# Collaborative robot arm with gripper, for hire

**Who it is for**
- We hire out robots by the week to workshops that load machines and pack parts.
- Many hands mount, knock and re-teach each unit. A unit that waits for repair earns nothing.

**Product**
- A six-axis arm that works beside people, with a two-finger gripper.

**Targets**
- Volume: 3,000 a year.
- Works cost: at most 6,500 euros with the gripper.
- Reach: the tool face gets to 850 mm from the base axis.
- Payload: 5 kg at the tool face, gripper included, with its centre up to 80 mm beyond the face, speeded up at half a g.
- Each joint turns 360° either way, at 180°/s.
- Returns to a taught point within 0.1 mm.
- Mass: at most 21 kg with the gripper, so that one person can mount it.
- Gripper: parts up to 90 mm wide and 2 kg, pressed with 40 N. It keeps its hold without power, and can be set to point along or across the tool axis.

**Safety**
- ISO 10218-1 and ISO/TS 15066, without a fence.
- Without power the arm holds its load in any pose. A power cut at full speed must not damage it.

**Surroundings and repair**
- Arm to IP54. The gripper does dry work.
- Any joint can be changed at the customer's site with hand tools, within two hours.

**Must fit**
- Our stands: four M8 bolts and two 8 mm dowels on a 132 mm circle.
- Tools to ISO 9409-1-50-4-M6, with an 8-pin M8 socket that gives 24 V.
- Our control box: 48 V, 200 W on the mean, 10 A for a second.

## Design

## What the load asks of each joint

The worst pose that the brief asks for has the tool face at 850 mm, pointing outward, with the load's centre 80 mm further out. I estimate 13.4 kg of arm beyond the shoulder, centred 0.39 m out.

- Shoulder: (5 × 0.93 + 13.4 × 0.39) × 9.81 = 97 N m, and 145 N m at half a g.
- Elbow, with the forearm level: (5 × 0.58 + 5 × 0.31) × 9.81 = 44 N m.
- First wrist joint: the load's lever is √(94.65² + 162.3²) = 188 mm, so 9.2 N m. With the wrist's own mass it is about 10 N m, and 15 N m at half a g.
- Accuracy: 0.1 mm at 0.93 m is 0.37 arc minutes.

## Design decisions

**1. An offset wrist, so that every joint is a closed unit.** Three wrist axes through one point would simplify the motion, but need nested drives. I set the first and third axes 94.65 mm apart instead, and three equal joints plug into each other. With links of 425 and 392.25 mm, the tool face gets to 817 + 82 = 899 mm pointing outward, so the elbow is still bent at 850 mm. A cast bend brings the forearm back beside the upper arm.

**2. Two joint sizes, three of each.** The elbow needs less than half the shoulder's torque, and a third size would save mass. It would also need its own castings, gear, motor and board. The cost target decides: 116 mm joints for base, shoulder and elbow, 76 mm joints for the wrist, 9,000 of each a year.

**3. Strain wave gears.** A planetary gear with one arc minute of play would alone move the tool 0.27 mm. Strain wave gears of 101:1 have practically no play, and their crossed roller bearing carries the next link. Full speed is 30 × 101 = 3,030 rpm at the motor.

| | Large | Small |
|---|---|---|
| Needed, steady / half a g | 97 / 145 N m | 10 / 15 N m |
| Joint's rating, steady / peak | 108 / 150 N m | 11 / 28 N m |

The large motor gives 1.4 N m; times 101 and about 0.76 efficiency, that is nearly 108 N m. At full speed it makes 3.03 × 12 = 36.4 V, which leaves room under 48 V.

**4. A pin brake that slips.** A disc brake holds without any drop, but is dearer and takes more power to release. Here a spring lifts a pin between the three teeth of a wheel on the motor shaft, and a 1.5 W solenoid holds it down. At speed a rigid catch would overload the gear, so the wheel sits between two bronze washers under 450 N. With a friction of 0.10 to 0.14 it slips at 2 × 450 × 0.018 m × friction × 101 = 165 to 230 N m. That is above the drive's 150 and below the 284 that the gear bears for a moment. The wrists slip at 32 to 45 N m, between 28 and 54.

**5. Wires through the axis.** A slip ring would allow endless turning, but wears and costs more. One turn either way is enough, so four loose wires pass through a tube on each axis (17 mm bore, 9.5 mm in the wrists) and twist over 117 to 265 mm. One power pair and one bus pair run from board to board.

**6. Joints that come apart from outside.** Screws reached from within would mean opening the gear. Instead, the output flange has keyholes: it goes over started hexagon screws, twists 9° home (11° in the wrists), and an open spanner tightens them through a 4.1 mm gap. Twelve M4 at 3 N m press with about 3,750 N each, and hold 12 × 3,750 × 0.051 × 0.135 = 310 N m by friction, more than the clutch passes. A radial lock screw stops the keyholes from turning back. The upper tube's flanges have plain holes, as their screws can be reached along the tube.

**7. Sealing that gap.** A PTFE ring bridges it, and a stretched rubber ring presses it down. The rubber stretches aside and the slit PTFE unwraps, so the screws can be reached without parting the joint. A lip seal guards the gear behind them, and foam seals the caps.

**8. Light links.** The upper tube is aluminium, 86 mm across with a 5 mm wall; 230 N m stress it to 230,000 / 24,360 = 9.4 MPa. The forearm tube is 75 mm across with a 2.5 mm wall. Both are bonded onto spigots. Pins clock every spigot except the forearm's front one, which a screw locates.

**9. A gripper that locks itself.** A gear motor turns an M6 screw, whose nut swings both fingers on parallel links. A ball screw would lose less, but would let go without power; this thread's 3.4° lead locks once greased friction exceeds about 0.05. Nearly shut is the worst place: 2 × 40 × 55 cos 3° / (10.5 cos 39°) = 538 N on the nut, and up to 600 N with the links' friction. At a friction of 0.1 that takes about 0.28 N m of the motor's 0.4. The bracket's ears have twelve holes, so the gripper tilts in 30° steps.

**10. Contact felt through the motors.** Torque sensors in six joints would strain the cost target. The boards compare current and position instead. When the stop button cuts the supply, each board's converter stops under 38.8 V. A coasting motor's 36.4 V can't keep it alive, so every brake engages.

## Making

- **Joint housings and end plates:** die-cast A380, with drafted walls. Bearing and gear seats are machined afterwards.
- **Caps:** moulded PP, which takes knocks and is cheap to replace.
- **Output flanges:** turned 7075, as only 3 mm carries the screw heads.
- **Shafts and brake pins:** turned 42CrMo4, with ground journals and shanks.
- **Elbow bend:** sand-cast A356, because a slide can't be drawn out of its curved hollow.
- **Tubes, base and tool flange:** turned 6061.
- **Gripper body, links and fingers:** milled 6061. Flat parts at 3,000 to 6,000 a year need no dies.
- **Bought:** gears, frameless motors, bearings, encoders, solenoids, gear motor, connectors.

## Assembly and service

1. Build each joint: front bearing, stator, shaft and rotor, end plate, brake, gear, output flange, board. Run it in.
2. Tie the long wires into the tubes.
3. Join from the base outward: feed the wires, seat the pilot, twist home, set the lock screw, tighten the screws.
4. Close the gaps with their rings, plug in the buses, fit the caps.
5. Set the zeros, test the brakes, fit the gripper.

To change a joint, take off its cap and the neighbouring ones, move the rings aside, free the wires and undo the screws at its two ends. Then set its zero again.

## Check against the brief

| Target | Verdict |
|---|---|
| 6,500 euros | Not costed. Served by two joint sizes, pin brakes in the wrists, no torque sensors and a milled gripper |
| Reach 850 mm | Met, 899 mm |
| 5 kg at half a g | Not shown: 145 of 150 N m at 850 mm, and 10 of 11 N m steady in the first wrist joint, on estimated masses with pin brakes. That is a thin margin, and only below full speed; the masses have to be added up before release. Fully stretched, at 899 mm, the shoulder would take about 151 |
| 360° either way | Missed at the elbow: the wrist meets the shoulder before half a turn. The other joints' drives allow it, where the pose leaves room; how long their wires last, twisted a full turn over as little as 117 mm, is to be tested. A full turn needs a forearm set far enough sideways to pass the shoulder, which makes the arm wider and heavier. Question to the buyer before release: is less than half a turn either way enough at the elbow? |
| 180°/s | Not shown: one large joint at a time under the steady load takes 97 × 3.14 / 0.76 = 401 W of the box's 480, and the windings' heat and the other boards have still to be added |
| 0.1 mm | To be tested |
| 21 kg | Met with pin brakes, 19.05 kg, of which the gripper's 0.65 kg is an estimate; to be added up again with the disc brakes |
| 90 mm parts | Met, the pads open 100 mm |
| 40 N, held without power | 40 N met by calculation, with 0.28 of the motor's 0.4 N m. The thread locks, but what the rubber pads lose by creep is to be tested |
| 2 kg in the fingers | To be tested: half a g needs a friction of 2 × 14.7 / 80 = 0.37 at the pads |
| Gripper along or across | Met, in 30° steps |
| Both safety standards | To be tested, once the safety circuits, which the model doesn't show, are worked out |
| Holds without power | Missed: every joint drops before it holds, the shoulder then with 165 N m against about 101 fully stretched |
| Power cut at full speed | Clutch is below the gear's limit; to be tested |
| IP54 | To be tested |
| Joint change in two hours | To be tested |
| Stands, tool face, socket | Met: four 8.5 mm and two 8 mm holes on 132 mm; four M6 on 50 mm; 8 pins with 24 V |
| Control box | Only with planned moves: at 401 W a large joint may lift for half of the time at most. The plan that keeps to 200 W has yet to be drawn up |

Weak spots, of which I accept only the last two:

- When power fails, a joint can turn up to 120 / 101 = 1.2° before a tooth meets the pin. At 900 mm that is 19 mm of drop from the shoulder alone, plus any slip. That can crush a hand under the load, so I hold back release until the large joints have disc brakes instead, which slip at the same 165 to 230 N m; their cost, their room, their share of the 200 W and their mass, for which the shoulder has little to spare, have to be worked out. The wrists keep their pins only if the buyer, whom I have to ask, allows their drop: 1.2° at the load's 188 mm is 4 mm. The model still has pin brakes in the large joints too.
- 150 N m at full speed is 471 W at the joint, and 471 / 0.76 = 620 W with the gear's losses. 10 A at 48 V gives 480 W, so no large joint gets both at once. Half a g ends at 480 × 0.76 / 145 = 2.5 rad/s, or 144°/s, at best, as the windings' heat comes on top. Question to the buyer: is that enough?
- There are no hard stops and no turn counter. A joint forced round without power loses its count and overtwists its wires. Before release each needs a stop after one turn either way, and a counter that works without power.
- Wires that pass an axis get their plug housing after threading, which slows a joint change.
- The gripper's full stroke is 12.8 mm of nut travel at 4.2 mm/s, about 3 s.

design.py (build123d, millimetres) builds the pieces and their assembly, and ends with product, the parts list, where each made piece names the folder of its shop programs. Its other words: bodies: what moves as one, the first standing still; joins: how the copies of a body hold; joints: a tree, each at 0 in the pose drawn; stops: copies that meet at the end of a range; loops: pins that close a linkage; couples: gears, screws, belts and cables; springs: their two ends; order: each copy with the way it comes from, and how far; show: about six seconds of the product at work; stands: false if it is held, hung or bolted down; mounted: what a wall, door or bench holds; in_place: wound, tied or threaded where it sits; yearly: how many are made in a year; spec: the ratings, loads, sizes and flows of such a product; drives: what moves each axis; tools: tool points with their payload; unit: two parts of one bought reducer or screw; harnesses: wires and cables with their ends, holds and runs, cut to length. Part 1 of 3:

FILE: design.py
"""Six-axis collaborative arm, 5 kg payload and 850 mm reach, with a two-finger gripper."""
from collections import namedtuple
from functools import cache
from math import acos, asin, cos, degrees, radians, sin, sqrt, tan

from build123d import *


# ---------------------------------------------------------------- skeleton and pose
SHOULDER_HEIGHT, UPPER_ARM, FOREARM = 89.2, 425, 392.25
WRIST_OFFSET, WRIST_STEP, TOOL_STEP = 109.15, 94.65, 82.3
POSE = {"base": 45, "shoulder": 2, "elbow": 110.5, "wrist 1": 0, "wrist 2": 91, "wrist 3": -3}
TRAVEL, SPEED, RATIO = 360, 180, 101

# ---------------------------------------------------------------- standards and fits
PITCH = {2: 0.4, 2.5: 0.45, 3: 0.5, 4: 0.7, 5: 0.8, 6: 1, 8: 1.25}
CLEARANCE = {2: 2.2, 2.5: 2.7, 3: 3.4, 4: 4.5, 5: 5.5, 6: 6.6}
CAP_HEAD = {2: (3.8, 1.5), 2.5: (4.5, 2), 3: (5.5, 2.5), 4: (7, 3), 5: (8.5, 4), 8: (13, 6)}  # ISO 4762: across, key
BUTTON_HEAD = {3: (5.7, 1.65, 2), 4: (7.6, 2.2, 2.5), 5: (9.5, 2.75, 3), 6: (10.5, 3.3, 4)}  # ISO 7380: across, high, key
HEX_HEAD = {3: (5.5, 2, 6.8), 4: (7, 2.8, 8.5)}  # ISO 4017: across flats, high; the keyhole's eye
SUNK_HEAD = 6.72  # ISO 10642 M3
LEAD_IN, SLIP, BOND, PILOT_PLAY, PRESS = 0.4, 0.04, 0.06, 0.12, 0.03  # chamfer; plays and interference on the diameter
REGISTER = 0.02  # H6/g5 at gear and end plate: the wave generator runs within 0.02 of the gear's axis
DRAFT, STOCK = 1.5, 0.6  # die castings

Holes = namedtuple("Holes", "at d depth")


class Bearing(namedtuple("Bearing", "name bore outside width inner")):
    seat = property(lambda b: b.outside - 0.01)  # K7
    journal = property(lambda b: b.bore + 0.01)  # k5


def polar(radius, angle):
    return radius * cos(radians(angle)), radius * sin(radians(angle))


def bolt_circle(diameter, count, start=0):
    return [polar(diameter / 2, start + 360 * k / count) for k in range(count)]


# ---------------------------------------------------------------- joints: z = 0 at the output face, the cap above, the port toward +x
WALL, BULKHEAD, BAND_FOOT, BAND_Z = 3, 4, 2.3, 7.9
LUG_W, LOCK_LUG_W = 6.8, 6  # in the port
FLANGE_T, SPANNER_GAP, NOSE_WALL, NOSE_STOCK, SLIDE_RING_T = 3, 4.1, 1.2, 2.2, 0.5  # a 4 mm spanner passes between flange and nose
NOSE_Z = FLANGE_T + SPANNER_GAP
FLAT_RING_T = 2  # the rubber tube's wall
LOCK_Z, LOCK_W, LOCK_REACH, LOCK_SCREW = 3, 3.175, 2, 12  # a radial M3 screw behind each connection stands in a notch of the pilot
GASKET_T, GASKET_FITTED, CAP_GAP = 3, 2, 0.8  # closed-cell foam, squeezed by a third
CAP_WALL, CAP_CROWN, CAP_LIP, CAP_LIP_H = 2.2, 2, 1.3, 3.5
WEB, POST_D, BOARD_T, PAD_T, PAD_W = 4, 7, 1.6, 1, 6
PIN_D, PIN_ROOT, GUIDE_D, COLLAR_D, COLLAR_H, STEM_D, STEM_H, STROKE = 5, 0.5, 8, 10, 2, 3, 4, 2.5
SPRING_D, SPRING_WIRE, SPRING_FITTED, SPRING_FREE, SPRING_SEAT = 9.2, 0.45, 3.2, 7, 12.5  # 0.3 N with the brake on, 0.95 N released
STAR_T, STAR_TEETH = 1.52, 3
FRICTION_T, WAVES, WAVE_SQUEEZE, CODE_RING_H, CODE_GAP, MAGNET_H, TUBE_FLAT, SHIM_T = 0.8, 4, 0.2, 2.2, 1.8, 5, 0.3, 0.3
BRIDGE_Z, BRIDGE_T, BRIDGE_W, SLEEVE = 10, 3, 3, (6.5, 9.2)  # the wire bridge, above the board
SOLENOID, SOLENOID_SCREWS = (10, 13, 15), 9


class Joint:
    """What follows from the sizes of one joint size."""

    def __init__(j):
        j.r = j.d / 2
        j.seat = j.gear_z + j.gear_l
        j.race_z = j.gear_z + j.spline_h + 1
        j.front_z = j.seat + 1.5
        j.deck = j.plate_z + 2
        j.star_z = j.collar_z + STROKE
        j.hub_top = j.star_z + 5.5
        j.wave_z = j.star_z - FRICTION_T - j.wave_h
        j.ring_z = j.wave_z - j.ring_t
        j.board_z = j.hub_top + 2.5
        j.code_z = j.board_z - CODE_GAP - CODE_RING_H
        j.board_top = j.board_z + BOARD_T
        j.magnet_z = j.board_top + 2.2
        j.magnet_bore, j.magnet_d = j.tube_bearing.bore - 0.5, j.tube_bearing.bore + 11
        j.tube_flat = (j.magnet_bore - SLIP) / 2 - TUBE_FLAT
        j.magnet_screw = Pos(j.tube_flat + 5, 0, MAGNET_H / 2) * Rot(0, 90, 0)
        j.tube_top = j.magnet_z + MAGNET_H + 0.3
        j.cam_seat = j.bearing.bore - 1 + PRESS
        j.plate_r = j.r - 4.5
        j.slide_bore = j.gear_d + 2 * NOSE_WALL + SLIP
        j.rim_plane = Plane.XY.offset(j.rim).rotated((0, -j.slope, 0))
        j.port_plane = Plane((j.port, 0, j.centre), x_dir=(0, 1, 0), z_dir=(1, 0, 0))
        j.port_holes = Holes(bolt_circle(j.bolts, j.count, 180 / j.count), j.screw, 2 * j.screw + 2)
        j.gear_bolts = bolt_circle(j.bolts, j.count, 45 % (360 / j.count))
        j.gear_holes = Holes(j.gear_bolts, j.screw, 2 * j.screw + 0.5)
        j.plate_holes = Holes(bolt_circle(j.stator_d + 7, 4, j.first_plate_screw), 3, 7)
        j.spline_holes = Holes(bolt_circle(j.spline_bolts, j.spline_count, 180 / j.spline_count), j.screw, j.spline_h)
        j.post_angles = [(k + 0.5) * 360 / len(j.pillars) for k in range(len(j.pillars))]
        j.post_holes = Holes([polar(j.post_r, a) for a in j.post_angles], 3, 6)
        j.lock_r = j.pilot_d / 2 - LOCK_REACH
        j.port_clip = polar(j.clip_r, j.way - 3)
        j.pin_at = polar(j.pin_r, j.pin_angle)


class Large(Joint):
    name, rated, peak, momentary = "Large", 108, 150, 284
    d, port_d, centre, port, blend = 116, 114, 65, 70.5, 20
    rim, slope, top, top_slope, cap_draft, cap_edge, cap_pad = 98.5, 22, 131.5, 7, 8, 7, None
    post_r, pillars, recess, first_plate_screw = 49.5, (22, 15, 15, 22), 7.6, 60
    screw, count, bolts = 4, 12, 102
    pilot_d, pilot_h, twist, window = 88, 4, 9, (44, 46, 12)
    gear_d, gear_z, gear_l, brim, flex_d, wave_top = 110, 5, 34, 3.3, 63, 20  # size 25 strain wave gear
    spline_d, spline_h, spline_bolts, spline_count, gear_screw, flange_screw = 85, 10, 77, 16, 30, 12
    stator_d, stator_bore, stack_z, stack, winding, rotor_bore = 85, 50, 49, 18, 5, 27
    bearing, tube_bearing = Bearing("6805", 25, 37, 7, 28.8), Bearing("6704", 20, 27, 4, 22.4)
    tube_bore, plate_z, collar_z, hub_d, star_d, pin_r, pin_angle, guide_l = 17, 73, 85, 32, 56, 30.5, 165, 12
    way, way_r, way_w, land = 22, 33, 22, (44, 90, 36)  # wire way; cooling land: radius, angle, length
    clutch_d, clutch_newtons, wave_t, wave_h, wave_free = 40, 450, 1.2, 2.2, 4  # at a friction of 0.10 to 0.14 it slips at 165 to 230 N m of the joint
    ring_groove, ring_t, ring_d = 30.3, 1.5, 37  # DIN 471 groove
    clip_r, bundle = 49, 4.1  # the bridge's clips
    sockets = {"J1": (33, -22), "J2": (25, 275), "J3": (33, 90), "J4": (30, 215)}  # port bus, tube bus, motor, brake


class Small(Joint):
    name, rated, peak, momentary = "Small", 11, 28, 54
    d, port_d, centre, blend = 76, 75, 47.3, 14
    port = WRIST_STEP - centre
    rim, slope, top, top_slope, cap_draft, cap_edge, cap_pad = 72, 20, 103, 0, 3, 8, (56, 84)
    post_r, pillars, recess, first_plate_screw = 29.5, (18, 18, 18), 6.8, 45
    screw, count, bolts = 3, 8, 64
    pilot_d, pilot_h, twist, window = 54, 4, 11, (22, 30, 8)
    gear_d, gear_z, gear_l, brim, flex_d, wave_top = 70, 4, 23.5, 2.4, 36, 14  # size 14 strain wave gear
    spline_d, spline_h, spline_bolts, spline_count, gear_screw, flange_screw = 50, 6, 44, 8, 22, 8
    stator_d, stator_bore, stack_z, stack, winding, rotor_bore = 50, 30, 37, 12, 4, 18.5
    bearing, tube_bearing = Bearing("6803", 17, 26, 5, 19.9), Bearing("6701", 12, 18, 4, 14)
    tube_bore, plate_z, collar_z, hub_d, star_d, pin_r, pin_angle, guide_l = 9.5, 54, 63, 21, 34, 19.5, 160, 9
    way, way_r, way_w, land = 11, 19.5, 20, (27.5, 97, 26)
    clutch_d, clutch_newtons, wave_t, wave_h, wave_free = 26, 135, 0.7, 1.5, 2.9  # it slips at 32 to 45 N m of the joint
    ring_groove, ring_t, ring_d = 20, 1.2, 25  # DIN 471 groove
    clip_r, bundle = 29.5, 3
    sockets = {"J1": (21, -35), "J2": (21, 262), "J3": (19.5, 97), "J4": (22, 215)}


LARGE, SMALL = Large(), Small()

# ---------------------------------------------------------------- links
BASE_D, BASE_RIM, BASE_SLOPE_TOP, BASE_FLOOR, BASE_SEAT_W, BASE_BOLT_L = 149, 11, 18, 4, 22, 20
BASE_H = SHOULDER_HEIGHT - LARGE.centre
BASE_BOLTS = Holes(bolt_circle(132, 4, 45), 8.5, BASE_RIM)
BASE_DOWELS = Holes(bolt_circle(132, 2), 8, BASE_SLOPE_TOP)
BASE_EARTH = Holes([(0, -62)], 4, BASE_RIM)
INLET_PLANE, INLET_THREAD, INLET_PITCH, INLET_W = Plane((0, 56.5, 12.5), x_dir=(-1, 0, 0), z_dir=(0, 1, 0)), 16, 1.5, 30  # the flat leaves the keyholes above it covered
TIE_MOUNT = (10, 15, 6)
BASE_LOOP, TOOL_LOOP = [(16, 5, 10), (33, -8, 10), (22, -30, 10), (-8, -30, 10), (-18, -8, 10)], [(3, 0, 8)]  # slack that shares the twist
UPPER_D, UPPER_BORE, TUBE_FLANGE_T, TUBE_COLLAR, TUBE_SPIGOT, TUBE_SINK = 86, 76, 6, 9, 20, 2
FLANGE_BORE, BEND_BORE = 68, 61
UPPER_L = UPPER_ARM - 2 * (LARGE.port + TUBE_COLLAR)
FORE_D, FORE_BORE, BEND_REACH, BEND_WALL, BEND_RING = 75, 70, 66, 5.5, 14
BEND_RISE = LARGE.port + WRIST_STEP - WRIST_OFFSET
BEND_ROWS = [(0, 0, 0, 57.5), (13, 2, 17, 57), (30, 12, 35, 52.5), (57, 34.5, 51, 44), (90, BEND_REACH, BEND_RISE, 38)]  # lean, x, z, radius
BEND_SCREW_PLANE, BEND_SCREW, BEND_SCREW_SEAT = Plane((56.5, 0, LOCK_Z), x_dir=(0, 1, 0), z_dir=(1, 0, 0)), 14, 7.5  # the elbow's lock screw
KEY_D, KEY_L, KEY_PROUD, KEY_Z, KEYWAY = 3, 5, 1.2, 4, (3.05, 1.3, 8)  # a pin clocks each bonded spigot but the end ring's; keyway: wide, deep, long
END_RING_T, END_BAND, END_SPIGOT, END_BORE, END_SCREW_Z = 2, 5, 20, 44.8, 12
STRETCH, BAND_SQUEEZE = 0.98, 0.3  # flat rings and forearm band are 2% under size; the band is wider than its seat so that it lies on both lands
END_NECK, END_GROOVE = 52, (2.5, 2.5 + SPANNER_GAP)  # under the band: room for the hexagon heads and the spanner
FORE_L = FOREARM - SMALL.port - END_RING_T - END_BAND - BEND_REACH
TOOL_L, TOOL_D, TOOL_ROOM, TOOL_RELIEF, TOOL_BOARD_D = TOOL_STEP - SMALL.centre, 75, 20, 38, 53
TOOL_SPIGOT, TOOL_RECESS = (63, 6.5), (31.5, 6)  # ISO 9409-1-50-4-M6
TOOL_BOLTS, TOOL_DOWEL = Holes(bolt_circle(50, 4, 45), 6, 9), Holes([(25, 0)], 6, 7)  # ISO 9409-1-50-4-M6
TOOL_BOARD_HOLES = Holes(bolt_circle(45.5, 2, 90), 3, 5.5)
TOOL_TIE = Holes([(-6, -3), (-6, 3)], 2.7, BOARD_T)  # for the bus's cable tie
TOOL_SOCKETS = {"J1": (-20.5, 0), "J2": (6, 0)}  # bus, tool socket
SOCKET_PLANE, SOCKET_THREAD, SOCKET_PITCH, SOCKET_FLAT = Plane((36, 0, 21.5), x_dir=(0, 1, 0), z_dir=(1, 0, 0)), 8, 1, 14

# ---------------------------------------------------------------- gripper: origin on the tilt axis, fingers toward +x, wrist above
TILT_DROP, ADAPTER_T, BRACKET_W, BRACKET_WEB, EAR_D, EAR_T, EAR_EYE = 40, 4.5, 24, 7.5, 35, 3, 16  # the body's tail swings 0.9 clear of the web
BRACKET_EDGE = 1.5
BRACKET_SINK = (10, 3)
ADAPTER_DOWEL = Holes(TOOL_DOWEL.at, TOOL_DOWEL.d - PRESS, 3.5)
EAR_HOLES = Holes(bolt_circle(26, 12), CLEARANCE[3], EAR_T)
TILT_HOLES = Holes([polar(13, a) for a in (30, 150, 210)], 3, 7)
BRACKET_HOLES = Holes([(0, -9), (0, 9)], 5, 10)
BODY_W, BODY_H, PLATE_T, PLATE_EDGE = 54, 24, 5, 1.2
FRAME_HALF = [(-22, 27, 5), (49, 27, 7), (56, 32, 4), (59, 32, 0.8), (59, 29.8, 0.8), (45, 21.5, 7)]  # x, y, corner radius
PLATE_HALF = [*FRAME_HALF[:3], (71, 32, 8), (88, 13, 8)]
FRAME_ROOM, NOSE_X, CARD_X, CARD = (-19.5, 34, 40), FRAME_HALF[-1][0], -15.6, (43.4, 23.8)
CARD_SOCKETS = {"J1": (-15.5, 0), "J2": (15.5, 0)}  # tool cable, motor
CARD_GUIDES = Holes([(CARD_X + BOARD_T / 2, y) for y in (-20.9, 20.9)], 2.5, BODY_H)
PLATE_HOLES = Holes([(x, y) for x in (0, 39) for y in (-23, 23)], 2.5, 7)
MOTOR_TURN = 32
MOTOR_HOLES = Holes(bolt_circle(27.5, 2, MOTOR_TURN), 3, 4)
RETAINER = (33, 23.5, 2.66)
OUTLET_AT, OUTLET_D, OUTLET_DEPTH, BLANK_AT = (26, -5), 7, 8.5, (25, 6.5)
OUTER_PIVOT, INNER_PIVOT, LINK_L, LINK_H, FINGER_T, FORK_GAP, PIVOT_D = (63, 17), (79, 7.5), 55, 22, 11, 11.2, 4
OUTER_W, INNER_W, OUTER_FORKS, INNER_FORK = 10, 8, (13, 8), 16
INNER_WINDOWS, INNER_WINDOW = [(x, z) for x in (13.5, 31) for z in (-5, 5)], (15, 5.5)
OUTER_EYES = Holes([(22, 0), (37, 0)], 8, OUTER_W)
KNUCKLE = (OUTER_PIVOT[0] - INNER_PIVOT[0], OUTER_PIVOT[1] - INNER_PIVOT[1])
BLADE_Y, BLADE_T, BLADE_END, BLADE_HOLES = -2.5, 4, 26, Holes([(14, 0), (26, 0)], 3, 4)
TIP_X, TIP_W, TIP_T = 7, 20, 8.5
BUSH_D, BUSH_L, BUSH_SEAT = 6, 4, 3.1
SPREAD, SHUT, OPEN, GRIP_FORCE = 42, 3, 78, 40  # the links' angles: the blades open 110, the pads on them 100; newtons
CRANK, CRANK_W, CRANK_PIN, BLOCK, BLOCK_L, BLOCK_BORE = 10.5, 7, 3, 5, 10.5, 3.03  # the outer link's short arm, and the square block on its pin
CRANK_TURN = -90 - SPREAD
CRANK_AT = polar(CRANK, CRANK_TURN)
NUT_L, NUT_W, FIN_W, FIN_H, NUT_CORE = 11, 22, 5, 27, 7.8
GUIDE_SLOT, GUIDE_DEPTH = (32, FIN_W + 0.1), 1.6  # in each plate, for the nut's fins
SCREW_D, SCREW_THREAD, SCREW_HUB = 6, (49, 74.5), 11  # M6, greased: its lead of 3.4 degrees locks from a friction of 0.05
THRUST_D, THRUST_L, THRUST_WASHER, THRUST_LIP, LIP_BORE = 12, 4.5, 1, 1, 7  # the washer's thickness is chosen at assembly, to leave the screw 0.05 to 0.1 of end play
HUB_X, THRUST_X = FRAME_ROOM[1] + THRUST_LIP + THRUST_WASHER + 0.05, NOSE_X - THRUST_L
HUB_SCREW_X, HUB_DEPTH, SHAFT_D, SHAFT_FLAT = 38.3, 6.5, 4, 1.5
GEARMOTOR_D, GEARMOTOR_L, GEARMOTOR_SHAFT = 22, 43, 8
PLUG_ELBOW, PLUG_TAIL, OUTLET_RISE, OUTLET_TAIL = 19, 11, 8, 32
TOOL_CABLE_LOOP = [(44, 36, 38), (10, 46, 20), (-28, 32, -2), (-44, 0, -10), (-32, -29, -14)]


# ================================================================ features
def outline(corners, plane=Plane.XY):
    """A closed sketch through (u, v) corners; a third number rounds that corner, or chamfers it if negative."""
    with BuildSketch(plane) as sketch:
        with BuildLine():
            Polyline([c[:2] for c in corners], close=True)
        make_face()
        for u, v, size in (c for c in corners if len(c) == 3):
            corner = sketch.vertices().sort_by_distance((u, v, 0))[0]
            fillet(corner, size) if size > 0 else chamfer(corner, -size)
    return sketch.sketch


def turn(corners, mode=Mode.ADD):
    """Revolves (radius, z) corners about the z axis."""
    return revolve(outline(corners, Plane.XZ), Axis.Z, mode=mode)


def ring(bore, outside, z0, z1):
    return [(bore / 2, z0), (outside / 2, z0), (outside / 2, z1), (bore / 2, z1)]


def circles(plane, at, diameter):
    with BuildSketch(plane) as sketch:
        with Locations(*at):
            Circle(diameter / 2)
    return sketch.sketch


def drill(plane, at, diameter, depth):
    extrude(circles(plane, at, diameter), -depth, mode=Mode.SUBTRACT)


def tap(plane, at, diameter, depth):
    """Blind threads, drilled three pitches deeper."""
    drill(plane, at, diameter, depth)
    drill(plane, at, diameter - PITCH[diameter], depth + 3 * PITCH[diameter])


def seat_bore(plane, diameter, depth):
    """A bore with a lead-in."""
    drill(plane, [(0, 0)], diameter, depth)
    extrude(circles(plane, [(0, 0)], diameter + 2 * LEAD_IN), -2 * LEAD_IN, taper=45, mode=Mode.SUBTRACT)


def level(z):
    return Plane.XY.offset(z)


def underside(z):
    """The plane at z, facing down; its v is -y."""
    return Plane((0, 0, z), x_dir=(1, 0, 0), z_dir=(0, 0, -1))


def flipped(at):
    return [(x, -y) for x, y in at]


def lock_plane(radius, z, angle):
    """The plane of a radial hole, facing outward."""
    return Plane((*polar(radius, angle), z), x_dir=(*polar(1, angle + 90), 0), z_dir=(*polar(1, angle), 0))


def mirrored(half):
    return [*half, *((x, -y, *rest) for x, y, *rest in reversed(half))][::-1]


# ================================================================ housings
def neck(j):
    """The port's neck, lofted from its round mouth to a saddle that runs out into the barrel."""
    def rail(a):
        y, z = j.port_d / 2 * sin(a), j.centre - j.port_d / 2 * cos(a)
        width = 2 + (j.blend - 2) * (1 - cos(a) ** 4)
        crease, mouth = Vector(sqrt(j.r ** 2 - y ** 2), y, z), Vector(j.port + 2, y, z)
        start = crease + Vector(width + 2, 0, 0)
        end = Vector(*polar(j.r - 0.5, degrees(asin(y / j.r) + width * sin(a) ** 3 / j.d)), z - width * cos(a))
        blend = [start * (1 - t) ** 2 + crease * 2 * t * (1 - t) + end * t ** 2 for t in (0, 0.25, 0.5, 0.75, 1)]
        return [mouth, (mouth + start) / 2, *blend, Vector(-j.r / 2, y / 2, z)]

    rails = [rail(radians(a)) for a in range(0, 360, 10)]
    rows = [Wire([Edge.make_spline(list(row), periodic=True, parameters=list(range(len(row) + 1)))]) for row in zip(*rails)]
    faces = [*Shell.make_loft(rows[:-1]).faces(), *Shell.make_loft(rows[-2:], ruled=True).faces(), Face(rows[0]), Face(rows[-1])]
    return Solid(Shell(faces)).fix()


@cache
def housing_skin(j):
    with BuildPart() as skin:
        with Locations((0, 0, j.centre)):
            Cylinder(j.r, 3 * j.centre, rotation=(0, 0, 180))
        add(neck(j))
        split(bisect_by=j.rim_plane, keep=Keep.BOTTOM)
        split(bisect_by=level(NOSE_Z - NOSE_STOCK))
        split(bisect_by=j.port_plane.offset(STOCK), keep=Keep.BOTTOM)
    return skin.part


@cache
def gear_room(j):
    with BuildPart() as room:
        extrude(circles(level(NOSE_Z - 3), [(0, 0)], j.gear_d - STOCK), j.seat - STOCK - NOSE_Z + 3, taper=1)
        fillet(room.edges().sort_by(Axis.Z)[-1], 1)
        extrude(circles(level(j.seat - 2), j.gear_holes.at, j.screw - PITCH[j.screw] + 0.1), j.gear_holes.depth + 2 + 3 * PITCH[j.screw], taper=0.5)  # cored for the tap
    return room.part


@cache
def motor_room(j):
    """The room under the cap: round the stator's ring and the bearing's boss, between ribs and pillars."""
    floor, lean = j.seat + BULKHEAD, tan(radians(DRAFT))
    boss, boss_top, seat, deck = j.bearing.outside / 2, j.front_z + j.bearing.width, j.stator_d / 2, j.deck + STOCK
    with BuildPart() as room:
        turn([(0, j.front_z + STOCK), (boss - 0.7, j.front_z + STOCK, 1), (boss - 0.4, boss_top), (boss + 3, boss_top, 0.8), (boss + 3.3, floor, 1),
              (seat - 1.4, floor, 1), (seat - 1, j.stack_z + STOCK), (seat - 0.3, deck), (seat + WALL, deck),
              (seat + WALL + lean * (deck - floor), floor, 1), (j.r - WALL - 1, floor, 1), (j.r - WALL + 0.6, j.top), (0, j.top)])
        for count, first, top, width in ((j.count, 45, j.seat + j.gear_holes.depth + 4.5, j.screw + 3.5), (4, j.first_plate_screw, deck + 1, 8)):
            with BuildSketch(level(floor - 1)):
                with PolarLocations(seat + 11, count, first):
                    Rectangle(18, width)
            extrude(amount=top - floor + 1, taper=DRAFT, mode=Mode.SUBTRACT)
    return room.part


@cache
def port_room(j):
    """The pocket between the port's screw lugs, and the window for the wires."""
    mouth = j.port_plane.offset(2)
    with BuildPart() as room:
        with BuildSketch(mouth):
            Circle(j.port_d / 2 - 3.5)
            with PolarLocations(j.pilot_d / 2 + 9, j.count, 180 / j.count):
                RectangleRounded(19, LUG_W, 1.5, mode=Mode.SUBTRACT)
            with PolarLocations(j.pilot_d / 2 + 9, 1, -90):  # the lock screw's lug
                RectangleRounded(19, LOCK_LUG_W, 1.5, mode=Mode.SUBTRACT)
        extrude(amount=0.53 * j.r - j.port - 2, taper=1)
        Cylinder(j.r, 2 * j.top, rotation=(0, 0, 180), mode=Mode.SUBTRACT)
        with BuildSketch(mouth):
            with Locations((0, j.window[2])):
                RectangleRounded(*j.window[:2], 8)
        extrude(amount=j.stator_d / 2 + WALL + 1 - j.port - 2, taper=DRAFT)
    return room.part


@cache
def housing_casting(j):
    with BuildPart() as casting:
        add(housing_skin(j))
        for room in (gear_room(j), motor_room(j), port_room(j)):
            add(room, mode=Mode.SUBTRACT)
    return casting.part


def make_housing(j):
    gear, boss, seat = j.gear_d / 2, j.bearing.seat / 2, j.stator_d / 2
    boss_top = j.front_z + j.bearing.width
    with BuildPart() as housing:
        add(housing_casting(j))
        drill(j.port_plane.offset(1), [(0, 0)], j.d + 2, 1)
        turn([(0, 0), (j.r + 2, 0), (j.r + 2, BAND_Z), (gear + NOSE_WALL, BAND_Z), (gear + NOSE_WALL, NOSE_Z), (gear, NOSE_Z, -LEAD_IN), (gear, j.seat),
              (boss - 1.5, j.seat), (boss - 1.5, j.front_z), (boss, j.front_z), (boss, boss_top - LEAD_IN), (boss + 1, boss_top + 1 - LEAD_IN), (boss + 1, j.stack_z),
              (seat, j.stack_z), (seat, j.deck, -LEAD_IN), (j.plate_r + 0.4, j.deck), (j.plate_r + 0.4, j.deck + 3), (0, j.deck + 3)], Mode.SUBTRACT)
        seat_bore(j.port_plane, j.pilot_d, j.pilot_h + 0.5)
        tap(j.port_plane, *j.port_holes)
        drill(underside(j.seat), flipped(j.gear_holes.at), *j.gear_holes[1:])
        tap(level(j.deck), *j.plate_holes)
        drill(underside(0), [(j.port - LOCK_Z, 0)], 3, j.centre - j.lock_r)
    return housing.part


# ================================================================ caps
def rim_ellipse(j, radius, lift):
    with BuildSketch(Plane(Pos(0, 0, lift) * j.rim_plane.location)) as sketch:
        Ellipse(radius / cos(radians(j.slope)), radius)
    return sketch.sketch


def cap_plane(j):
    return Plane(Pos(0, 0, CAP_GAP) * j.rim_plane.location)


@cache
def dome(j, inset):
    """The cap's drafted wall and crowned top, inset from its outside."""
    top = level(j.top - inset).rotated((0, -j.top_slope, 0))
    crown = j.r ** 2 / 2 / CAP_CROWN
    narrow = j.r - inset - (j.top + 5 - j.rim) * tan(radians(j.cap_draft))
    with BuildPart() as body:
        loft([rim_ellipse(j, j.r + 0.3 - inset, 0), circles(top.offset(5 + inset), [(0, 0)], 2 * narrow)])
        with Locations(top.offset(-crown)):
            Sphere(crown, rotation=(90, 0, 0), mode=Mode.INTERSECT)
        fillet(body.faces().sort_by(Axis.Z)[-1].edges(), j.cap_edge - inset)
    return body.part


@cache
def cap_skin(j):
    with BuildPart() as skin:
        add(dome(j, 0))
        loft([rim_ellipse(j, j.r + CAP_LIP, -1), rim_ellipse(j, j.r + CAP_LIP - 0.1, CAP_GAP + CAP_LIP_H)])
        if j.cap_pad:  # raised pad and rib on the tall side
            (span, top), foot = j.cap_pad, j.rim - j.r / 2
            side = Plane.XZ.rotated((0, 0, 180 - span / 2))
            revolve(outline([(j.r - 4, foot), (j.r + 0.9, foot), (j.r + 0.1, top - 1), (j.r - 4, top + 3)], side), Axis.Z, span)
            with Locations((2.4 - j.r, 0, foot)):
                Cone(3.6, 1.6, j.top - j.cap_edge - 1 - foot, align=(Align.CENTER, Align.CENTER, Align.MIN))
        split(bisect_by=cap_plane(j))
        for at, pillar in zip(j.post_holes.at, j.pillars):
            floor = level(j.board_top + pillar + CAP_WALL)
            extrude(circles(floor, [at], j.recess), 15, taper=-2, mode=Mode.SUBTRACT)
            drill(floor, [at], CLEARANCE[3], CAP_WALL)
    return skin.part


@cache
def cap_room(j):
    with BuildPart() as room:
        add(dome(j, CAP_WALL))
        loft([rim_ellipse(j, j.r + 0.3, -1), rim_ellipse(j, j.r + 0.2, GASKET_FITTED / cos(radians(j.slope)))])  # the gasket's rebate
        for angle, pillar in zip(j.post_angles, j.pillars):
            with BuildSketch(level(j.board_top + pillar + 15)):
                with PolarLocations(j.post_r + 6, 1, angle):
                    SlotCenterToCenter(12, j.recess + 2 * CAP_WALL)
            extrude(amount=-15, taper=2, mode=Mode.SUBTRACT)
    return room.part


def make_cap(j):
    with BuildPart() as cap:
        add(cap_skin(j))
        add(cap_room(j), mode=Mode.SUBTRACT)
    return cap.part


def make_cap_gasket(j):
    with BuildPart() as gasket:
        with BuildSketch():
            for radius, mode in ((j.r - 0.2, Mode.ADD), (j.r - 3.3, Mode.SUBTRACT)):
                Ellipse(radius / cos(radians(j.slope)), radius, mode=mode)
        extrude(amount=GASKET_T)
    return gasket.part


# ================================================================ output side
def output_flange_section(j):
    tube, spline, pilot = j.tube_bearing.bore / 2, j.spline_d / 2, (j.pilot_d - PILOT_PLAY) / 2
    land = j.gear_d / 2 + NOSE_WALL
    return [(j.tube_bore / 2, -j.pilot_h, -0.6), (pilot, -j.pilot_h, -LEAD_IN), (pilot, 0), (j.r - 0.2, 0, -LEAD_IN), (j.r - 0.2, BAND_FOOT), (land, BAND_FOOT), (land, FLANGE_T),
            (spline + 1.5, FLANGE_T), (spline + 1.5, j.gear_z + 2, -LEAD_IN), (spline + SLIP / 2, j.gear_z + 2, -LEAD_IN), (spline + SLIP / 2, j.gear_z),
            (tube, j.gear_z, -LEAD_IN), (tube, 1.2 - j.pilot_h), (j.tube_bore / 2, 1.2 - j.pilot_h)]


def head_room(screw):
    return CAP_HEAD[screw][0] + 0.5


def keyholes(j, thickness):
    """The flange goes over the started screws and is twisted home; the slots' ends clock it."""
    with BuildSketch() as slots:
        for k in range(j.count):
            with BuildLine(mode=Mode.PRIVATE):
                slot = CenterArc((0, 0), j.bolts / 2, (k + 0.5) * 360 / j.count, j.twist)
            SlotArc(slot, CLEARANCE[j.screw])
    extrude(slots.sketch, thickness, mode=Mode.SUBTRACT)
    drill(level(thickness), bolt_circle(j.bolts, j.count, 180 / j.count + j.twist), HEX_HEAD[j.screw][2], thickness)


def lock_notch(j, angle=180):
    """The lock screw's tip stands in it, so that the keyholes can't turn back."""
    with BuildSketch(level(-j.pilot_h)) as notch:
        with PolarLocations(j.lock_r + 3, 1, angle):
            SlotCenterToCenter(6, LOCK_W)
    extrude(notch.sketch, j.pilot_h - LOCK_Z + LOCK_W / 2, mode=Mode.SUBTRACT)


def make_output_flange(j):
    with BuildPart() as flange:
        turn(output_flange_section(j))
        drill(level(j.gear_z), j.spline_holes.at, CLEARANCE[j.screw], j.gear_z + j.pilot_h)
        drill(level(0), j.spline_holes.at, head_room(j.screw), j.pilot_h)
        keyholes(j, FLANGE_T)
        lock_notch(j)
    return flange.part


def cable_tube_section(j):
    r, foot = j.tube_bearing.bore / 2, 1.2 - j.pilot_h
    return [(j.tube_bore / 2, foot), (r + PRESS, foot, -0.3), (r + PRESS, j.gear_z + 1), (j.tube_bearing.journal / 2, j.gear_z + 2), (j.tube_bearing.journal / 2, j.magnet_z),
            ((j.magnet_bore - SLIP) / 2, j.magnet_z), ((j.magnet_bore - SLIP) / 2, j.tube_top, -0.3), (j.tube_bore / 2, j.tube_top, -LEAD_IN)]


def make_cable_tube(j):
    with BuildPart() as tube:
        turn(cable_tube_section(j))
        with Locations((j.tube_flat, 0, j.magnet_z)):  # clocks the magnet ring, whose set screw is only snug
            Box(1, j.tube_bore, 2 * MAGNET_H, align=(Align.MIN, Align.CENTER, Align.MIN), mode=Mode.SUBTRACT)
    return tube.part


def make_slide_ring(j):  # drawn and cut without its slit
    """A slit band that bridges the spanner's gap; the flat ring presses it on the housing's nose and on the flange, which turns in it."""
    with BuildPart() as slide:
        turn(ring(j.slide_bore, j.slide_bore + 2 * SLIDE_RING_T, BAND_FOOT + 0.05, BAND_Z))
    return slide.part


def make_flat_ring(j):
    """At its free size. Stretched over the slide ring, it still presses on it when the joint is hot."""
    bore = STRETCH * (j.slide_bore + 2 * SLIDE_RING_T)
    with BuildPart() as band:
        turn(ring(bore, bore + 2 * FLAT_RING_T, BAND_FOOT + 0.1, BAND_Z))
    return band.part


# ================================================================ motor shaft, end plate, brake and board
def motor_shaft_section(j, stock=0):
    """stock: what the lathe leaves for grinding on the two journals and the wave generator's seat."""
    b, foot, top = j.bearing, j.gear_z + 1, j.hub_top - j.tube_bearing.width - 0.5
    bore, cam, journal, rotor, collar = j.tube_bearing.bore / 2 + 0.5, j.cam_seat / 2 + stock, b.journal / 2 + stock, (j.rotor_bore - SLIP) / 2, b.inner / 2 - 0.1
    return [(bore, foot), (cam, foot, -LEAD_IN), (cam, j.wave_top), (journal, j.wave_top, -0.2), (journal, j.front_z + b.width), (collar, j.front_z + b.width),
            (collar, j.stack_z), (rotor, j.stack_z), (rotor, j.plate_z), (journal, j.plate_z), (journal, top, -LEAD_IN), (bore, top)]


def make_motor_shaft(j):
    with BuildPart() as shaft:
        turn(motor_shaft_section(j))
    return shaft.part


def wire_way(j, plane):
    with BuildSketch(plane) as sketch:
        with PolarLocations(j.way_r + 15, 1, j.way):
            RectangleRounded(30, j.way_w, 4)
    return sketch.sketch


@cache
def end_plate_casting(j):
    """Parted at the top of its web."""
    boss, spigot, low, web = j.bearing.outside / 2, j.stator_d / 2, j.plate_z, j.deck + WEB
    crown = low + j.bearing.width + 2
    with BuildPart() as plate:
        turn([(boss - 0.4, low), (boss + 3, low), (boss + 3.3, j.deck, 0.8), (spigot - 2.8, j.deck, 0.8), (spigot - 2.5, low), (spigot + 0.4, low),
              (spigot + STOCK, j.deck - STOCK), (j.plate_r - 0.15, j.deck - STOCK), (j.plate_r, web), (boss + 4, web), (boss + 3, crown),
              (boss - 1.5, crown), (boss - 1.7, crown - 2 - STOCK), (boss - 0.7, crown - 2 - STOCK)])
        extrude(wire_way(j, level(web)), -8, taper=-DRAFT, mode=Mode.SUBTRACT)
        extrude(circles(level(web), j.post_holes.at, POST_D), j.board_z + STOCK - web, taper=DRAFT)
        extrude(circles(level(web), [j.pin_at], GUIDE_D + 4), j.collar_z - SPRING_FITTED + STOCK - web, taper=DRAFT)
        extrude(circles(level(web), [j.pin_at], GUIDE_D + 3), low - web, taper=DRAFT)
        with BuildSketch(level(web)):  # the land that cools the inverter
            with PolarLocations(j.land[0], 1, j.land[1]):
                SlotOverall(j.land[2] + 0.8, PAD_W + 0.8, rotation=90)
        extrude(amount=j.board_z - PAD_T + 0.2 - web, taper=DRAFT)
    return plate.part


def make_end_plate(j):
    boss, spigot, low = j.bearing.seat / 2, (j.stator_d - REGISTER) / 2, j.plate_z
    with BuildPart() as plate:
        add(end_plate_casting(j))
        turn([(0, low), (boss + LEAD_IN, low), (boss, low + LEAD_IN), (boss, low + j.bearing.width + SHIM_T), (0, low + j.bearing.width + SHIM_T)], Mode.SUBTRACT)
        turn([(spigot - LEAD_IN, low), (j.r, low), (j.r, j.deck), (spigot, j.deck), (spigot, low + LEAD_IN)], Mode.SUBTRACT)
        split(bisect_by=level(j.board_z), keep=Keep.BOTTOM)
        drill(level(j.collar_z), [j.pin_at], SPRING_SEAT, SPRING_FITTED)
        drill(level(j.collar_z), [j.pin_at], GUIDE_D - PRESS, j.collar_z - low)
        drill(level(j.deck + WEB), j.plate_holes.at, CLEARANCE[3], WEB)
        tap(level(j.board_z), *j.post_holes)
    return plate.part


def brake_hub_section(j):
    """The clutch lies between the flange and a retaining ring; the code ring sits on the flange's other face and bears no load."""
    foot, seat, hub = j.plate_z + j.bearing.width, j.hub_top - j.tube_bearing.width, (j.hub_d - BOND) / 2
    bore, sleeve, face = (j.bearing.bore - PRESS) / 2, j.bearing.inner / 2 - 0.1, j.star_z + STAR_T + FRICTION_T
    return [(bore, foot, -LEAD_IN), (sleeve, foot), (sleeve, foot + 0.8), (hub, foot + 0.8, -0.3), (hub, face), (j.clutch_d / 2, face), (j.clutch_d / 2, j.code_z), (hub, j.code_z),
            (hub, j.hub_top, -0.3), (j.tube_bearing.seat / 2, j.hub_top, -0.3), (j.tube_bearing.seat / 2, seat), (bore, seat)]


def make_brake_hub(j):
    with BuildPart() as hub:
        turn(brake_hub_section(j))
        turn(ring(j.ring_groove, j.clutch_d, j.ring_z - 0.1, j.wave_z), Mode.SUBTRACT)
    return hub.part


def make_star_wheel(j):
    with BuildPart() as star:
        with BuildSketch() as blank:
            Circle(j.clutch_d / 2 + 0.7)
            with PolarLocations(j.star_d / 4, STAR_TEETH):
                Rectangle(j.star_d / 2, j.screw + 1)
            fillet(blank.vertices(), 1)
            Circle(j.hub_d / 2 + 0.1, mode=Mode.SUBTRACT)
        extrude(amount=STAR_T)
    return star.part


def brake_pin_section(j, stock=0):
    shank = (PIN_D - SLIP) / 2 + stock
    return [(0, -j.guide_l), (shank, -j.guide_l, -0.3), (shank, 0, PIN_ROOT), (COLLAR_D / 2, 0), (COLLAR_D / 2, COLLAR_H),
            (STEM_D / 2, COLLAR_H, PIN_ROOT), (STEM_D / 2, COLLAR_H + STEM_H, -0.3), (0, COLLAR_H + STEM_H)]


def make_brake_pin(j):
    with BuildPart() as pin:
        turn(brake_pin_section(j))
    return pin.part


def make_brake_spring():  # the coil's envelope
    with BuildPart() as spring:
        turn(ring(SPRING_D - 2 * SPRING_WIRE, SPRING_D, 0, SPRING_FITTED))
    return spring.part


def solenoid_place(j):
    return Pos(*j.pin_at, j.board_top) * Rot(0, 0, j.pin_angle)


def solenoid_holes(j):
    return [tuple((solenoid_place(j) * Pos(0, side * SOLENOID_SCREWS / 2)).position)[:2] for side in (-1, 1)]


def make_joint_board(j):
    with BuildPart() as board:
        turn(ring(j.tube_bearing.bore + 2, 2 * j.plate_r, 0, BOARD_T))
        extrude(wire_way(j, Plane.XY), BOARD_T, mode=Mode.SUBTRACT)
        drill(level(BOARD_T), [*j.post_holes.at, j.pin_at], 3.2, BOARD_T)
        drill(level(BOARD_T), solenoid_holes(j), CLEARANCE[2], BOARD_T)
    return board.part


def bridge_plan(j):
    first, last = j.post_holes.at[0], j.post_holes.at[-1]
    with BuildSketch(level(BRIDGE_Z)) as plan:
        for a, b in ((first, (0, 0)), (last, (0, 0)), (first, j.port_clip)):
            SlotCenterPoint((Vector(a) + Vector(b)) / 2, b, BRIDGE_W)
        with Locations(Rot(0, 0, 150), Pos(*j.port_clip) * Rot(0, 0, j.way + 190)):
            Circle(j.bundle / 2 + 2)
            Circle(j.bundle / 2, mode=Mode.SUBTRACT)
            Rectangle(j.bundle + 2, j.bundle / 2, align=(Align.MIN, Align.CENTER), mode=Mode.SUBTRACT)
    return plan.sketch


def make_wire_bridge(j):
    """It stands over two pillars, between board and cap. Its clips grip the buses before their plugs, one on the axis and one over the wire way."""
    with BuildPart() as bridge:
        extrude(bridge_plan(j), BRIDGE_T)
        for length in (j.pillars[0] - 0.1 - BRIDGE_Z, -BRIDGE_Z):
            for d, taper, mode in ((SLEEVE[1], 0.75, Mode.ADD), (SLEEVE[0], -0.75, Mode.SUBTRACT)):
                extrude(circles(level(BRIDGE_Z), [j.post_holes.at[0], j.post_holes.at[-1]], d), length, taper=taper, mode=mode)
    return bridge.part


# ================================================================ base, tubes, bend and tool flange
BASE_LOCK, TOOL_LOCK = lock_plane(LARGE.r, BASE_H - LOCK_Z, 180), lock_plane(SMALL.r, TOOL_L - LOCK_Z, 0)
FLANGE_KEY = lock_plane(UPPER_BORE / 2, TUBE_COLLAR + KEY_Z, 0)
BEND_KEY = underside(BEND_RISE - FORE_BORE / 2).shift_origin((BEND_REACH + KEY_Z, 0, BEND_RISE - FORE_BORE / 2))


def base_section():
    neck_r = LARGE.r - 0.5
    return [(0, 0), (BASE_D / 2, 0, -0.5), (BASE_D / 2, BASE_RIM + 0.5), (neck_r, BASE_SLOPE_TOP), (neck_r, BASE_H, -LEAD_IN),
            (LARGE.pilot_d / 2, BASE_H, -LEAD_IN), (LARGE.pilot_d / 2, BASE_FLOOR), (0, BASE_FLOOR)]


def base_seats():
    """Two flat ledges, each under a pair of bolts; the slope stays round the dowel holes."""
    with BuildSketch(level(BASE_RIM)) as seats:
        with PolarLocations(LARGE.r + 15, 4, 45):
            RectangleRounded(30, BASE_SEAT_W, 5)
        for start in (45, 225):
            with BuildLine():
                inner, outer = CenterArc((0, 0), LARGE.r, start, 90), CenterArc((0, 0), BASE_D / 2 + 5, start, 90)
                Line(inner @ 0, outer @ 0)
                Line(inner @ 1, outer @ 1)
            make_face()
    return seats.sketch


def inlet_notch():
    with BuildSketch() as notch:
        with Locations((0, INLET_PLANE.origin.Y + 15)):
            Rectangle(INLET_W, 30)
    return notch.sketch


def make_base_flange():
    with BuildPart() as base:
        turn(base_section())
        extrude(base_seats(), BASE_H, mode=Mode.SUBTRACT)
        extrude(inlet_notch(), BASE_H, mode=Mode.SUBTRACT)
        for holes in (BASE_BOLTS, BASE_DOWELS, BASE_EARTH):
            drill(level(holes.depth), *holes)
        tap(level(BASE_H), *LARGE.port_holes)
        drill(INLET_PLANE, [(0, 0)], INLET_THREAD, 14)
        drill(BASE_LOCK, [(0, 0)], 3, LARGE.r - LARGE.lock_r)
    return base.part


def tube_section(bore, outside, length):
    return [(bore / 2, 0, -LEAD_IN), (outside / 2, 0, -0.2), (outside / 2, length, -0.2), (bore / 2, length, -LEAD_IN)]


def keyway(bore, z):
    wide, deep, long = KEYWAY
    extrude(outline(mirrored([(0, wide / 2), (bore / 2 + deep, wide / 2)]), level(z)), long, both=True, mode=Mode.SUBTRACT)


def make_upper_tube():
    with BuildPart() as tube:
        turn(tube_section(UPPER_BORE, UPPER_D, UPPER_L))
        for z in (0, UPPER_L):
            keyway(UPPER_BORE, z)
    return tube.part


def tube_flange_section():
    pilot, spigot, rim, top = (LARGE.pilot_d - PILOT_PLAY) / 2, UPPER_BORE / 2 - BOND, LARGE.port_d / 2, TUBE_COLLAR + TUBE_SPIGOT
    return [(FLANGE_BORE / 2, -LARGE.pilot_h, -1), (pilot, -LARGE.pilot_h, -LEAD_IN), (pilot, 0), (rim, 0, -LEAD_IN), (rim, TUBE_FLANGE_T, 1.5),
            (UPPER_D / 2, TUBE_FLANGE_T, 2.5), (UPPER_D / 2, TUBE_COLLAR), (spigot, TUBE_COLLAR), (spigot, top, -1), (FLANGE_BORE / 2, top, -1)]


def make_tube_flange():
    with BuildPart() as flange:
        turn(tube_flange_section())
        drill(level(TUBE_FLANGE_T), LARGE.port_holes.at, CLEARANCE[4], TUBE_FLANGE_T)
        drill(level(TUBE_FLANGE_T), LARGE.port_holes.at, head_room(4), TUBE_SINK)
        drill(FLANGE_KEY, [(0, 0)], KEY_D - PRESS, KEY_L)
        lock_notch(LARGE)
    return flange.part


def bend_loft(wall):
    return [circles(Plane((x, 0, z)).rotated((0, lean, 0)), [(0, 0)], 2 * (r - wall)) for lean, x, z, r in BEND_ROWS]


BEND_END = Plane((BEND_REACH, 0, BEND_RISE)).rotated((0, 90, 0))


@cache
def bend_skin(stock):
    with BuildPart() as skin:
        loft(bend_loft(0))
        extrude(circles(BEND_END, [(0, 0)], FORE_BORE - 2 * BOND + 2 * stock), TUBE_SPIGOT + stock)
        if stock:
            extrude(skin.faces().sort_by(Axis.Z)[0], stock)
        else:
            chamfer(skin.edges().sort_by(Axis.X)[-1], LEAD_IN)
    return skin.part


@cache
def bend_room(stock, prints=0):
    with BuildPart() as room:
        loft(bend_loft(BEND_WALL))
        turn([(LARGE.pilot_d / 2 - stock, -1), (LARGE.r + 9, -1), (LARGE.r + 9, BEND_RING + 6), (LARGE.pilot_d / 2, BEND_RING), (LARGE.pilot_d / 2 - stock, BEND_RING - 2)], Mode.SUBTRACT)
        split(bisect_by=BEND_END.offset(-BEND_WALL), keep=Keep.BOTTOM)
        extrude(circles(BEND_END.offset(-BEND_WALL), [(0, 0)], BEND_BORE), BEND_WALL + TUBE_SPIGOT + prints)
        if prints:
            extrude(circles(Plane.XY, [(0, 0)], LARGE.pilot_d - 2 * stock), -prints)
    return room.part


def make_elbow_bend():
    with BuildPart() as bend:
        add(bend_skin(0))
        add(bend_room(0), mode=Mode.SUBTRACT)
        seat_bore(underside(0), LARGE.pilot_d, BEND_RING)
        tap(underside(0), *LARGE.port_holes)
        drill(BEND_SCREW_PLANE.offset(6), [(0, 0)], BEND_SCREW_SEAT, 6)
        drill(BEND_SCREW_PLANE, [(0, 0)], 3, BEND_SCREW)
        drill(BEND_KEY, [(0, 0)], KEY_D - PRESS, KEY_L)
    return bend.part


def make_forearm_tube():
    with BuildPart() as tube:
        turn(tube_section(FORE_BORE, FORE_D, FORE_L))
        keyway(FORE_BORE, FORE_L)
        side, at = Plane.YZ.offset(FORE_D / 2), [(0, END_SCREW_Z - END_RING_T - END_BAND)]
        drill(side, at, CLEARANCE[3], 4)
        extrude(circles(side, at, SUNK_HEAD), -2, taper=45, mode=Mode.SUBTRACT)
    return tube.part


def end_ring_section():
    pilot, spigot, shoulder = (SMALL.pilot_d - PILOT_PLAY) / 2, FORE_BORE / 2 - BOND, END_RING_T + END_BAND
    return [(END_BORE / 2, -SMALL.pilot_h, -LEAD_IN), (pilot, -SMALL.pilot_h, -LEAD_IN), (pilot, 0), (SMALL.r - 0.2, 0, -LEAD_IN), (SMALL.r - 0.2, END_RING_T),
            (FORE_D / 2 - 1, END_RING_T), (FORE_D / 2 - 1, shoulder), (spigot, shoulder), (spigot, END_SPIGOT, -1), (END_BORE / 2 + 5, END_SPIGOT, -LEAD_IN),
            (END_BORE / 2 + 5, shoulder + 3), (END_BORE / 2, shoulder + 3, -1)]


def make_end_ring():
    with BuildPart() as end:
        turn(end_ring_section())
        turn(ring(END_NECK, SMALL.d, *END_GROOVE), Mode.SUBTRACT)
        keyholes(SMALL, END_GROOVE[0])
        lock_notch(SMALL, 0)
        drill(Plane.YZ.offset(FORE_BORE / 2), [(0, END_SCREW_Z)], 3, 8)
    return end.part


def make_forearm_band():
    with BuildPart() as band:
        turn(ring(STRETCH * (FORE_D - 2), STRETCH * SMALL.d, END_RING_T - BAND_SQUEEZE / 2, END_RING_T + END_BAND + BAND_SQUEEZE / 2))
    return band.part


def tool_flange_section():
    """z = 0 is the tool face."""
    (spigot, step), (recess, deep), ledge = TOOL_SPIGOT, TOOL_RECESS, TOOL_L - TOOL_ROOM
    return [(0, deep), (recess / 2, deep), (recess / 2, 0, -0.5), (spigot / 2, 0, -0.5), (spigot / 2, step), (TOOL_D / 2, step, -1), (TOOL_D / 2, TOOL_L, -LEAD_IN),
            (SMALL.pilot_d / 2, TOOL_L, -LEAD_IN), (SMALL.pilot_d / 2, ledge), (TOOL_RELIEF / 2, ledge), (TOOL_RELIEF / 2, ledge - 4), (0, ledge - 4)]


def make_tool_flange():
    with BuildPart() as flange:
        turn(tool_flange_section())
        tap(underside(0), *TOOL_BOLTS)
        drill(underside(0), *TOOL_DOWEL)
        tap(level(TOOL_L), *SMALL.port_holes)
        tap(level(TOOL_L - TOOL_ROOM), *TOOL_BOARD_HOLES)
        with BuildSketch(SOCKET_PLANE):
            Rectangle(TOOL_D, SOCKET_FLAT)
        extrude(amount=3, mode=Mode.SUBTRACT)
        drill(SOCKET_PLANE, [(0, 0)], SOCKET_THREAD, 11)
        drill(TOOL_LOCK, [(0, 0)], 3, SMALL.r - SMALL.lock_r)
    return flange.part


def make_tool_board():
    with BuildPart() as board:
        extrude(circles(Plane.XY, [(0, 0)], TOOL_BOARD_D), BOARD_T)
        drill(level(BOARD_T), TOOL_BOARD_HOLES.at, 3.2, BOARD_T)
        drill(level(BOARD_T), *TOOL_TIE)
    return board.part


# ================================================================ gripper
def flank(side, y):
    """The plane at side * y, facing outward; u is x for the near side (-1) and -x for the far one, v is z."""
    return Plane((0, side * y, 0), x_dir=(-side, 0, 0), z_dir=(0, side, 0))

def adapter_section():
    pilot, rim = (TOOL_RECESS[0] - SLIP) / 2, TOOL_SPIGOT[0] / 2
    top = BRACKET_HOLES.depth - ADAPTER_T
    return [(0, -ADAPTER_T), (rim, -ADAPTER_T, -LEAD_IN), (rim, 0, -LEAD_IN), (pilot, 0), (pilot, top, -0.5), (0, top)]


def make_adapter():
    with BuildPart() as adapter:
        turn(adapter_section())
        drill(Plane.XY, TOOL_BOLTS.at, CLEARANCE[6], ADAPTER_T)
        drill(Plane.XY, *ADAPTER_DOWEL)
        drill(underside(-ADAPTER_T), *BRACKET_HOLES)
    return adapter.part


def bracket_side(plane):
    with BuildSketch(plane) as side:
        Circle(EAR_D / 2)
        Rectangle(BRACKET_W, TILT_DROP - ADAPTER_T, align=(Align.CENTER, Align.MIN))
        fillet(side.vertices().filter_by_position(Axis.Y, 1, EAR_D / 2), 8)
    return side.sketch


def make_bracket():
    top, half = TILT_DROP - ADAPTER_T, BODY_W / 2 + EAR_T
    with BuildPart() as bracket:
        extrude(bracket_side(Plane.XZ), half, both=True)
        chamfer(bracket.edges().filter_by(Axis.X).group_by(Axis.Z)[-1], BRACKET_EDGE)
        Box(2 * EAR_D, BODY_W + 2 * SLIP, 2 * (top - BRACKET_WEB), mode=Mode.SUBTRACT)
        drill(flank(-1, half), [(0, 0)], EAR_EYE, 2 * half)
        drill(flank(-1, half), EAR_HOLES.at, EAR_HOLES.d, 2 * half)
        drill(level(top), BRACKET_HOLES.at, CLEARANCE[5], BRACKET_WEB)
        drill(underside(top - BRACKET_WEB), BRACKET_HOLES.at, *BRACKET_SINK)
    return bracket.part


def frame_room():
    rear, front, width = FRAME_ROOM
    with BuildSketch() as room:
        with Locations(((rear + front) / 2, 0)):
            RectangleRounded(front - rear, width, 5)
    return room.sketch


def make_gripper_frame():
    nose, wall = Plane.YZ.offset(NOSE_X), NOSE_X - FRAME_ROOM[1]
    with BuildPart() as frame:
        extrude(outline(mirrored(FRAME_HALF)), BODY_H / 2, both=True)
        extrude(frame_room(), BODY_H / 2, both=True, mode=Mode.SUBTRACT)
        drill(level(BODY_H / 2), *CARD_GUIDES)
        seat_bore(nose, THRUST_D + PILOT_PLAY, wall - THRUST_LIP)
        drill(nose, [(0, 0)], LIP_BORE, wall)
        drill(level(BODY_H / 2), [(HUB_SCREW_X, 0)], CLEARANCE[3], BODY_H / 2 - LIP_BORE / 2)
        drill(nose, MOTOR_HOLES.at, CLEARANCE[3], wall)
        for face in (level(BODY_H / 2), underside(-BODY_H / 2)):
            tap(face, *PLATE_HOLES)
        for side in (-1, 1):
            drill(flank(side, BODY_W / 2), *TILT_HOLES)
        drill(flank(-1, BODY_W / 2), [OUTLET_AT], OUTLET_D, TILT_HOLES.depth)
        drill(flank(-1, BODY_W / 2), [BLANK_AT], 5, TILT_HOLES.depth)
    return frame.part


PIVOTS = [(x, side * y) for side in (1, -1) for x, y in (OUTER_PIVOT, INNER_PIVOT)]


def guide_slot():
    with BuildSketch() as slot:
        with Locations((OUTER_PIVOT[0], 0)):
            SlotOverall(*GUIDE_SLOT)
    return slot.sketch


def make_gripper_plate():
    with BuildPart() as plate:
        extrude(outline(mirrored(PLATE_HALF)), PLATE_T, dir=(0, 0, 1))
        chamfer(plate.faces().sort_by(Axis.Z)[-1].edges(), PLATE_EDGE)
        drill(underside(0), PIVOTS, BUSH_D, BUSH_SEAT)
        extrude(guide_slot(), GUIDE_DEPTH, mode=Mode.SUBTRACT)
        drill(level(PLATE_T), PLATE_HOLES.at, CLEARANCE[2.5], PLATE_T)
        drill(level(PLATE_T), PLATE_HOLES.at, head_room(2.5), PLATE_T / 2)
    return plate.part


def make_gripper_board():
    with BuildPart() as board:
        Box(*CARD, BOARD_T, align=(Align.CENTER, Align.CENTER, Align.MIN))
    return board.part


def link_bar(width):
    with BuildSketch() as bar:
        with Locations((LINK_L / 2, 0)):
            SlotCenterToCenter(LINK_L, width)
    return bar.sketch


def forks(plane, ends):
    with BuildSketch(plane) as gaps:
        for x, depth in ends:
            with Locations((x, 0)):
                RectangleRounded(2 * depth + 2, FORK_GAP, 2.5)
    return gaps.sketch


def bell_crank():
    """The outer link with its short arm."""
    flare = degrees(acos((OUTER_W - CRANK_W) / 2 / CRANK))
    with BuildSketch() as lever:
        add(link_bar(OUTER_W))
        with Locations(CRANK_AT):
            Circle(CRANK_W / 2)
        near, far = ([Vector(at) + Vector(polar(d / 2, CRANK_TURN + side * flare)) for side in (-1, 1)] for at, d in (((0, 0), OUTER_W), (CRANK_AT, CRANK_W)))
        Polygon(near[0], *far, near[1], align=None)
        fillet(lever.vertices().sort_by_distance((1.5, -OUTER_W / 2, 0))[0], 7)
    return lever.sketch


def make_outer_link():
    with BuildPart() as link:
        extrude(bell_crank(), LINK_H / 2, both=True)
        extrude(forks(Plane.XZ, zip((0, LINK_L), OUTER_FORKS)), 2 * OUTER_W, both=True, mode=Mode.SUBTRACT)
        drill(flank(-1, OUTER_W / 2), *OUTER_EYES)
        drill(level(LINK_H / 2), [(0, 0), (LINK_L, 0)], PIVOT_D - PRESS, LINK_H)
        drill(level(LINK_H / 2), [CRANK_AT], CRANK_PIN - PRESS, LINK_H)
    return link.part


def inner_windows(plane):
    with BuildSketch(plane) as windows:
        with Locations(*INNER_WINDOWS):
            SlotOverall(*INNER_WINDOW)
    return windows.sketch


def make_inner_link():
    with BuildPart() as link:
        extrude(link_bar(INNER_W), LINK_H / 2, both=True)
        extrude(forks(Plane.XZ, [(LINK_L, INNER_FORK)]), INNER_W, both=True, mode=Mode.SUBTRACT)
        extrude(inner_windows(Plane.XZ), INNER_W, both=True, mode=Mode.SUBTRACT)
        drill(level(LINK_H / 2), [(0, 0), (LINK_L, 0)], PIVOT_D - PRESS, LINK_H)
    return link.part


def finger_side():
    (x, y), end, inside = KNUCKLE, BLADE_END + FINGER_T / 2, BLADE_Y - BLADE_T
    return outline([(x - 4.5, y + 4.5, 4), (x - 4.5, y - 2.5, 4), (2, inside, 4), (end, inside), (end, BLADE_Y), (7, BLADE_Y, 5), (4.5, 3, 2), (x + 1.5, y + 4.5, 4)])


def tongue(plane, start, width):
    """A strip from start to the round end of the finger."""
    with BuildSketch(plane) as strip:
        with Locations((BLADE_END, 0)):
            Circle(width / 2)
            Rectangle(BLADE_END - start, width, align=(Align.MAX, Align.CENTER))
    return strip.sketch


def make_finger():
    with BuildPart() as finger:
        extrude(finger_side(), FINGER_T, both=True)
        extrude(tongue(Plane.XZ, -BLADE_END, FINGER_T), 20, both=True, mode=Mode.INTERSECT)
        drill(level(FINGER_T / 2), [(0, 0), KNUCKLE], BUSH_D, FINGER_T)
        drill(flank(-1, BLADE_T - BLADE_Y), *BLADE_HOLES)
    return finger.part


def make_fingertip():
    back = flank(-1, -BLADE_Y)
    with BuildPart() as tip:
        extrude(tongue(back, TIP_X, TIP_W), TIP_T)
        fillet(tip.faces().sort_by(Axis.Y)[0].edges(), 1.5)
        extrude(tongue(back, 0, FINGER_T), BLADE_T, mode=Mode.SUBTRACT)
        extrude(circles(back.offset(1), BLADE_HOLES.at, BLADE_HOLES.d), BLADE_T)
    return tip.part


def lead_screw_section():
    """z runs along the gripper's x."""
    end = SCREW_THREAD[1]
    return [(0, HUB_X), (SCREW_HUB / 2, HUB_X, -0.3), (SCREW_HUB / 2, THRUST_X), (SCREW_D / 2, THRUST_X), (SCREW_D / 2, end, -0.7), (0, end)]


def make_lead_screw():
    with BuildPart() as screw:
        turn(lead_screw_section())
        drill(underside(HUB_X), [(0, 0)], SHAFT_D, HUB_DEPTH)
        drill(flank(1, SCREW_HUB / 2), [(0, HUB_SCREW_X)], 3, SCREW_HUB / 2)
    return screw.part
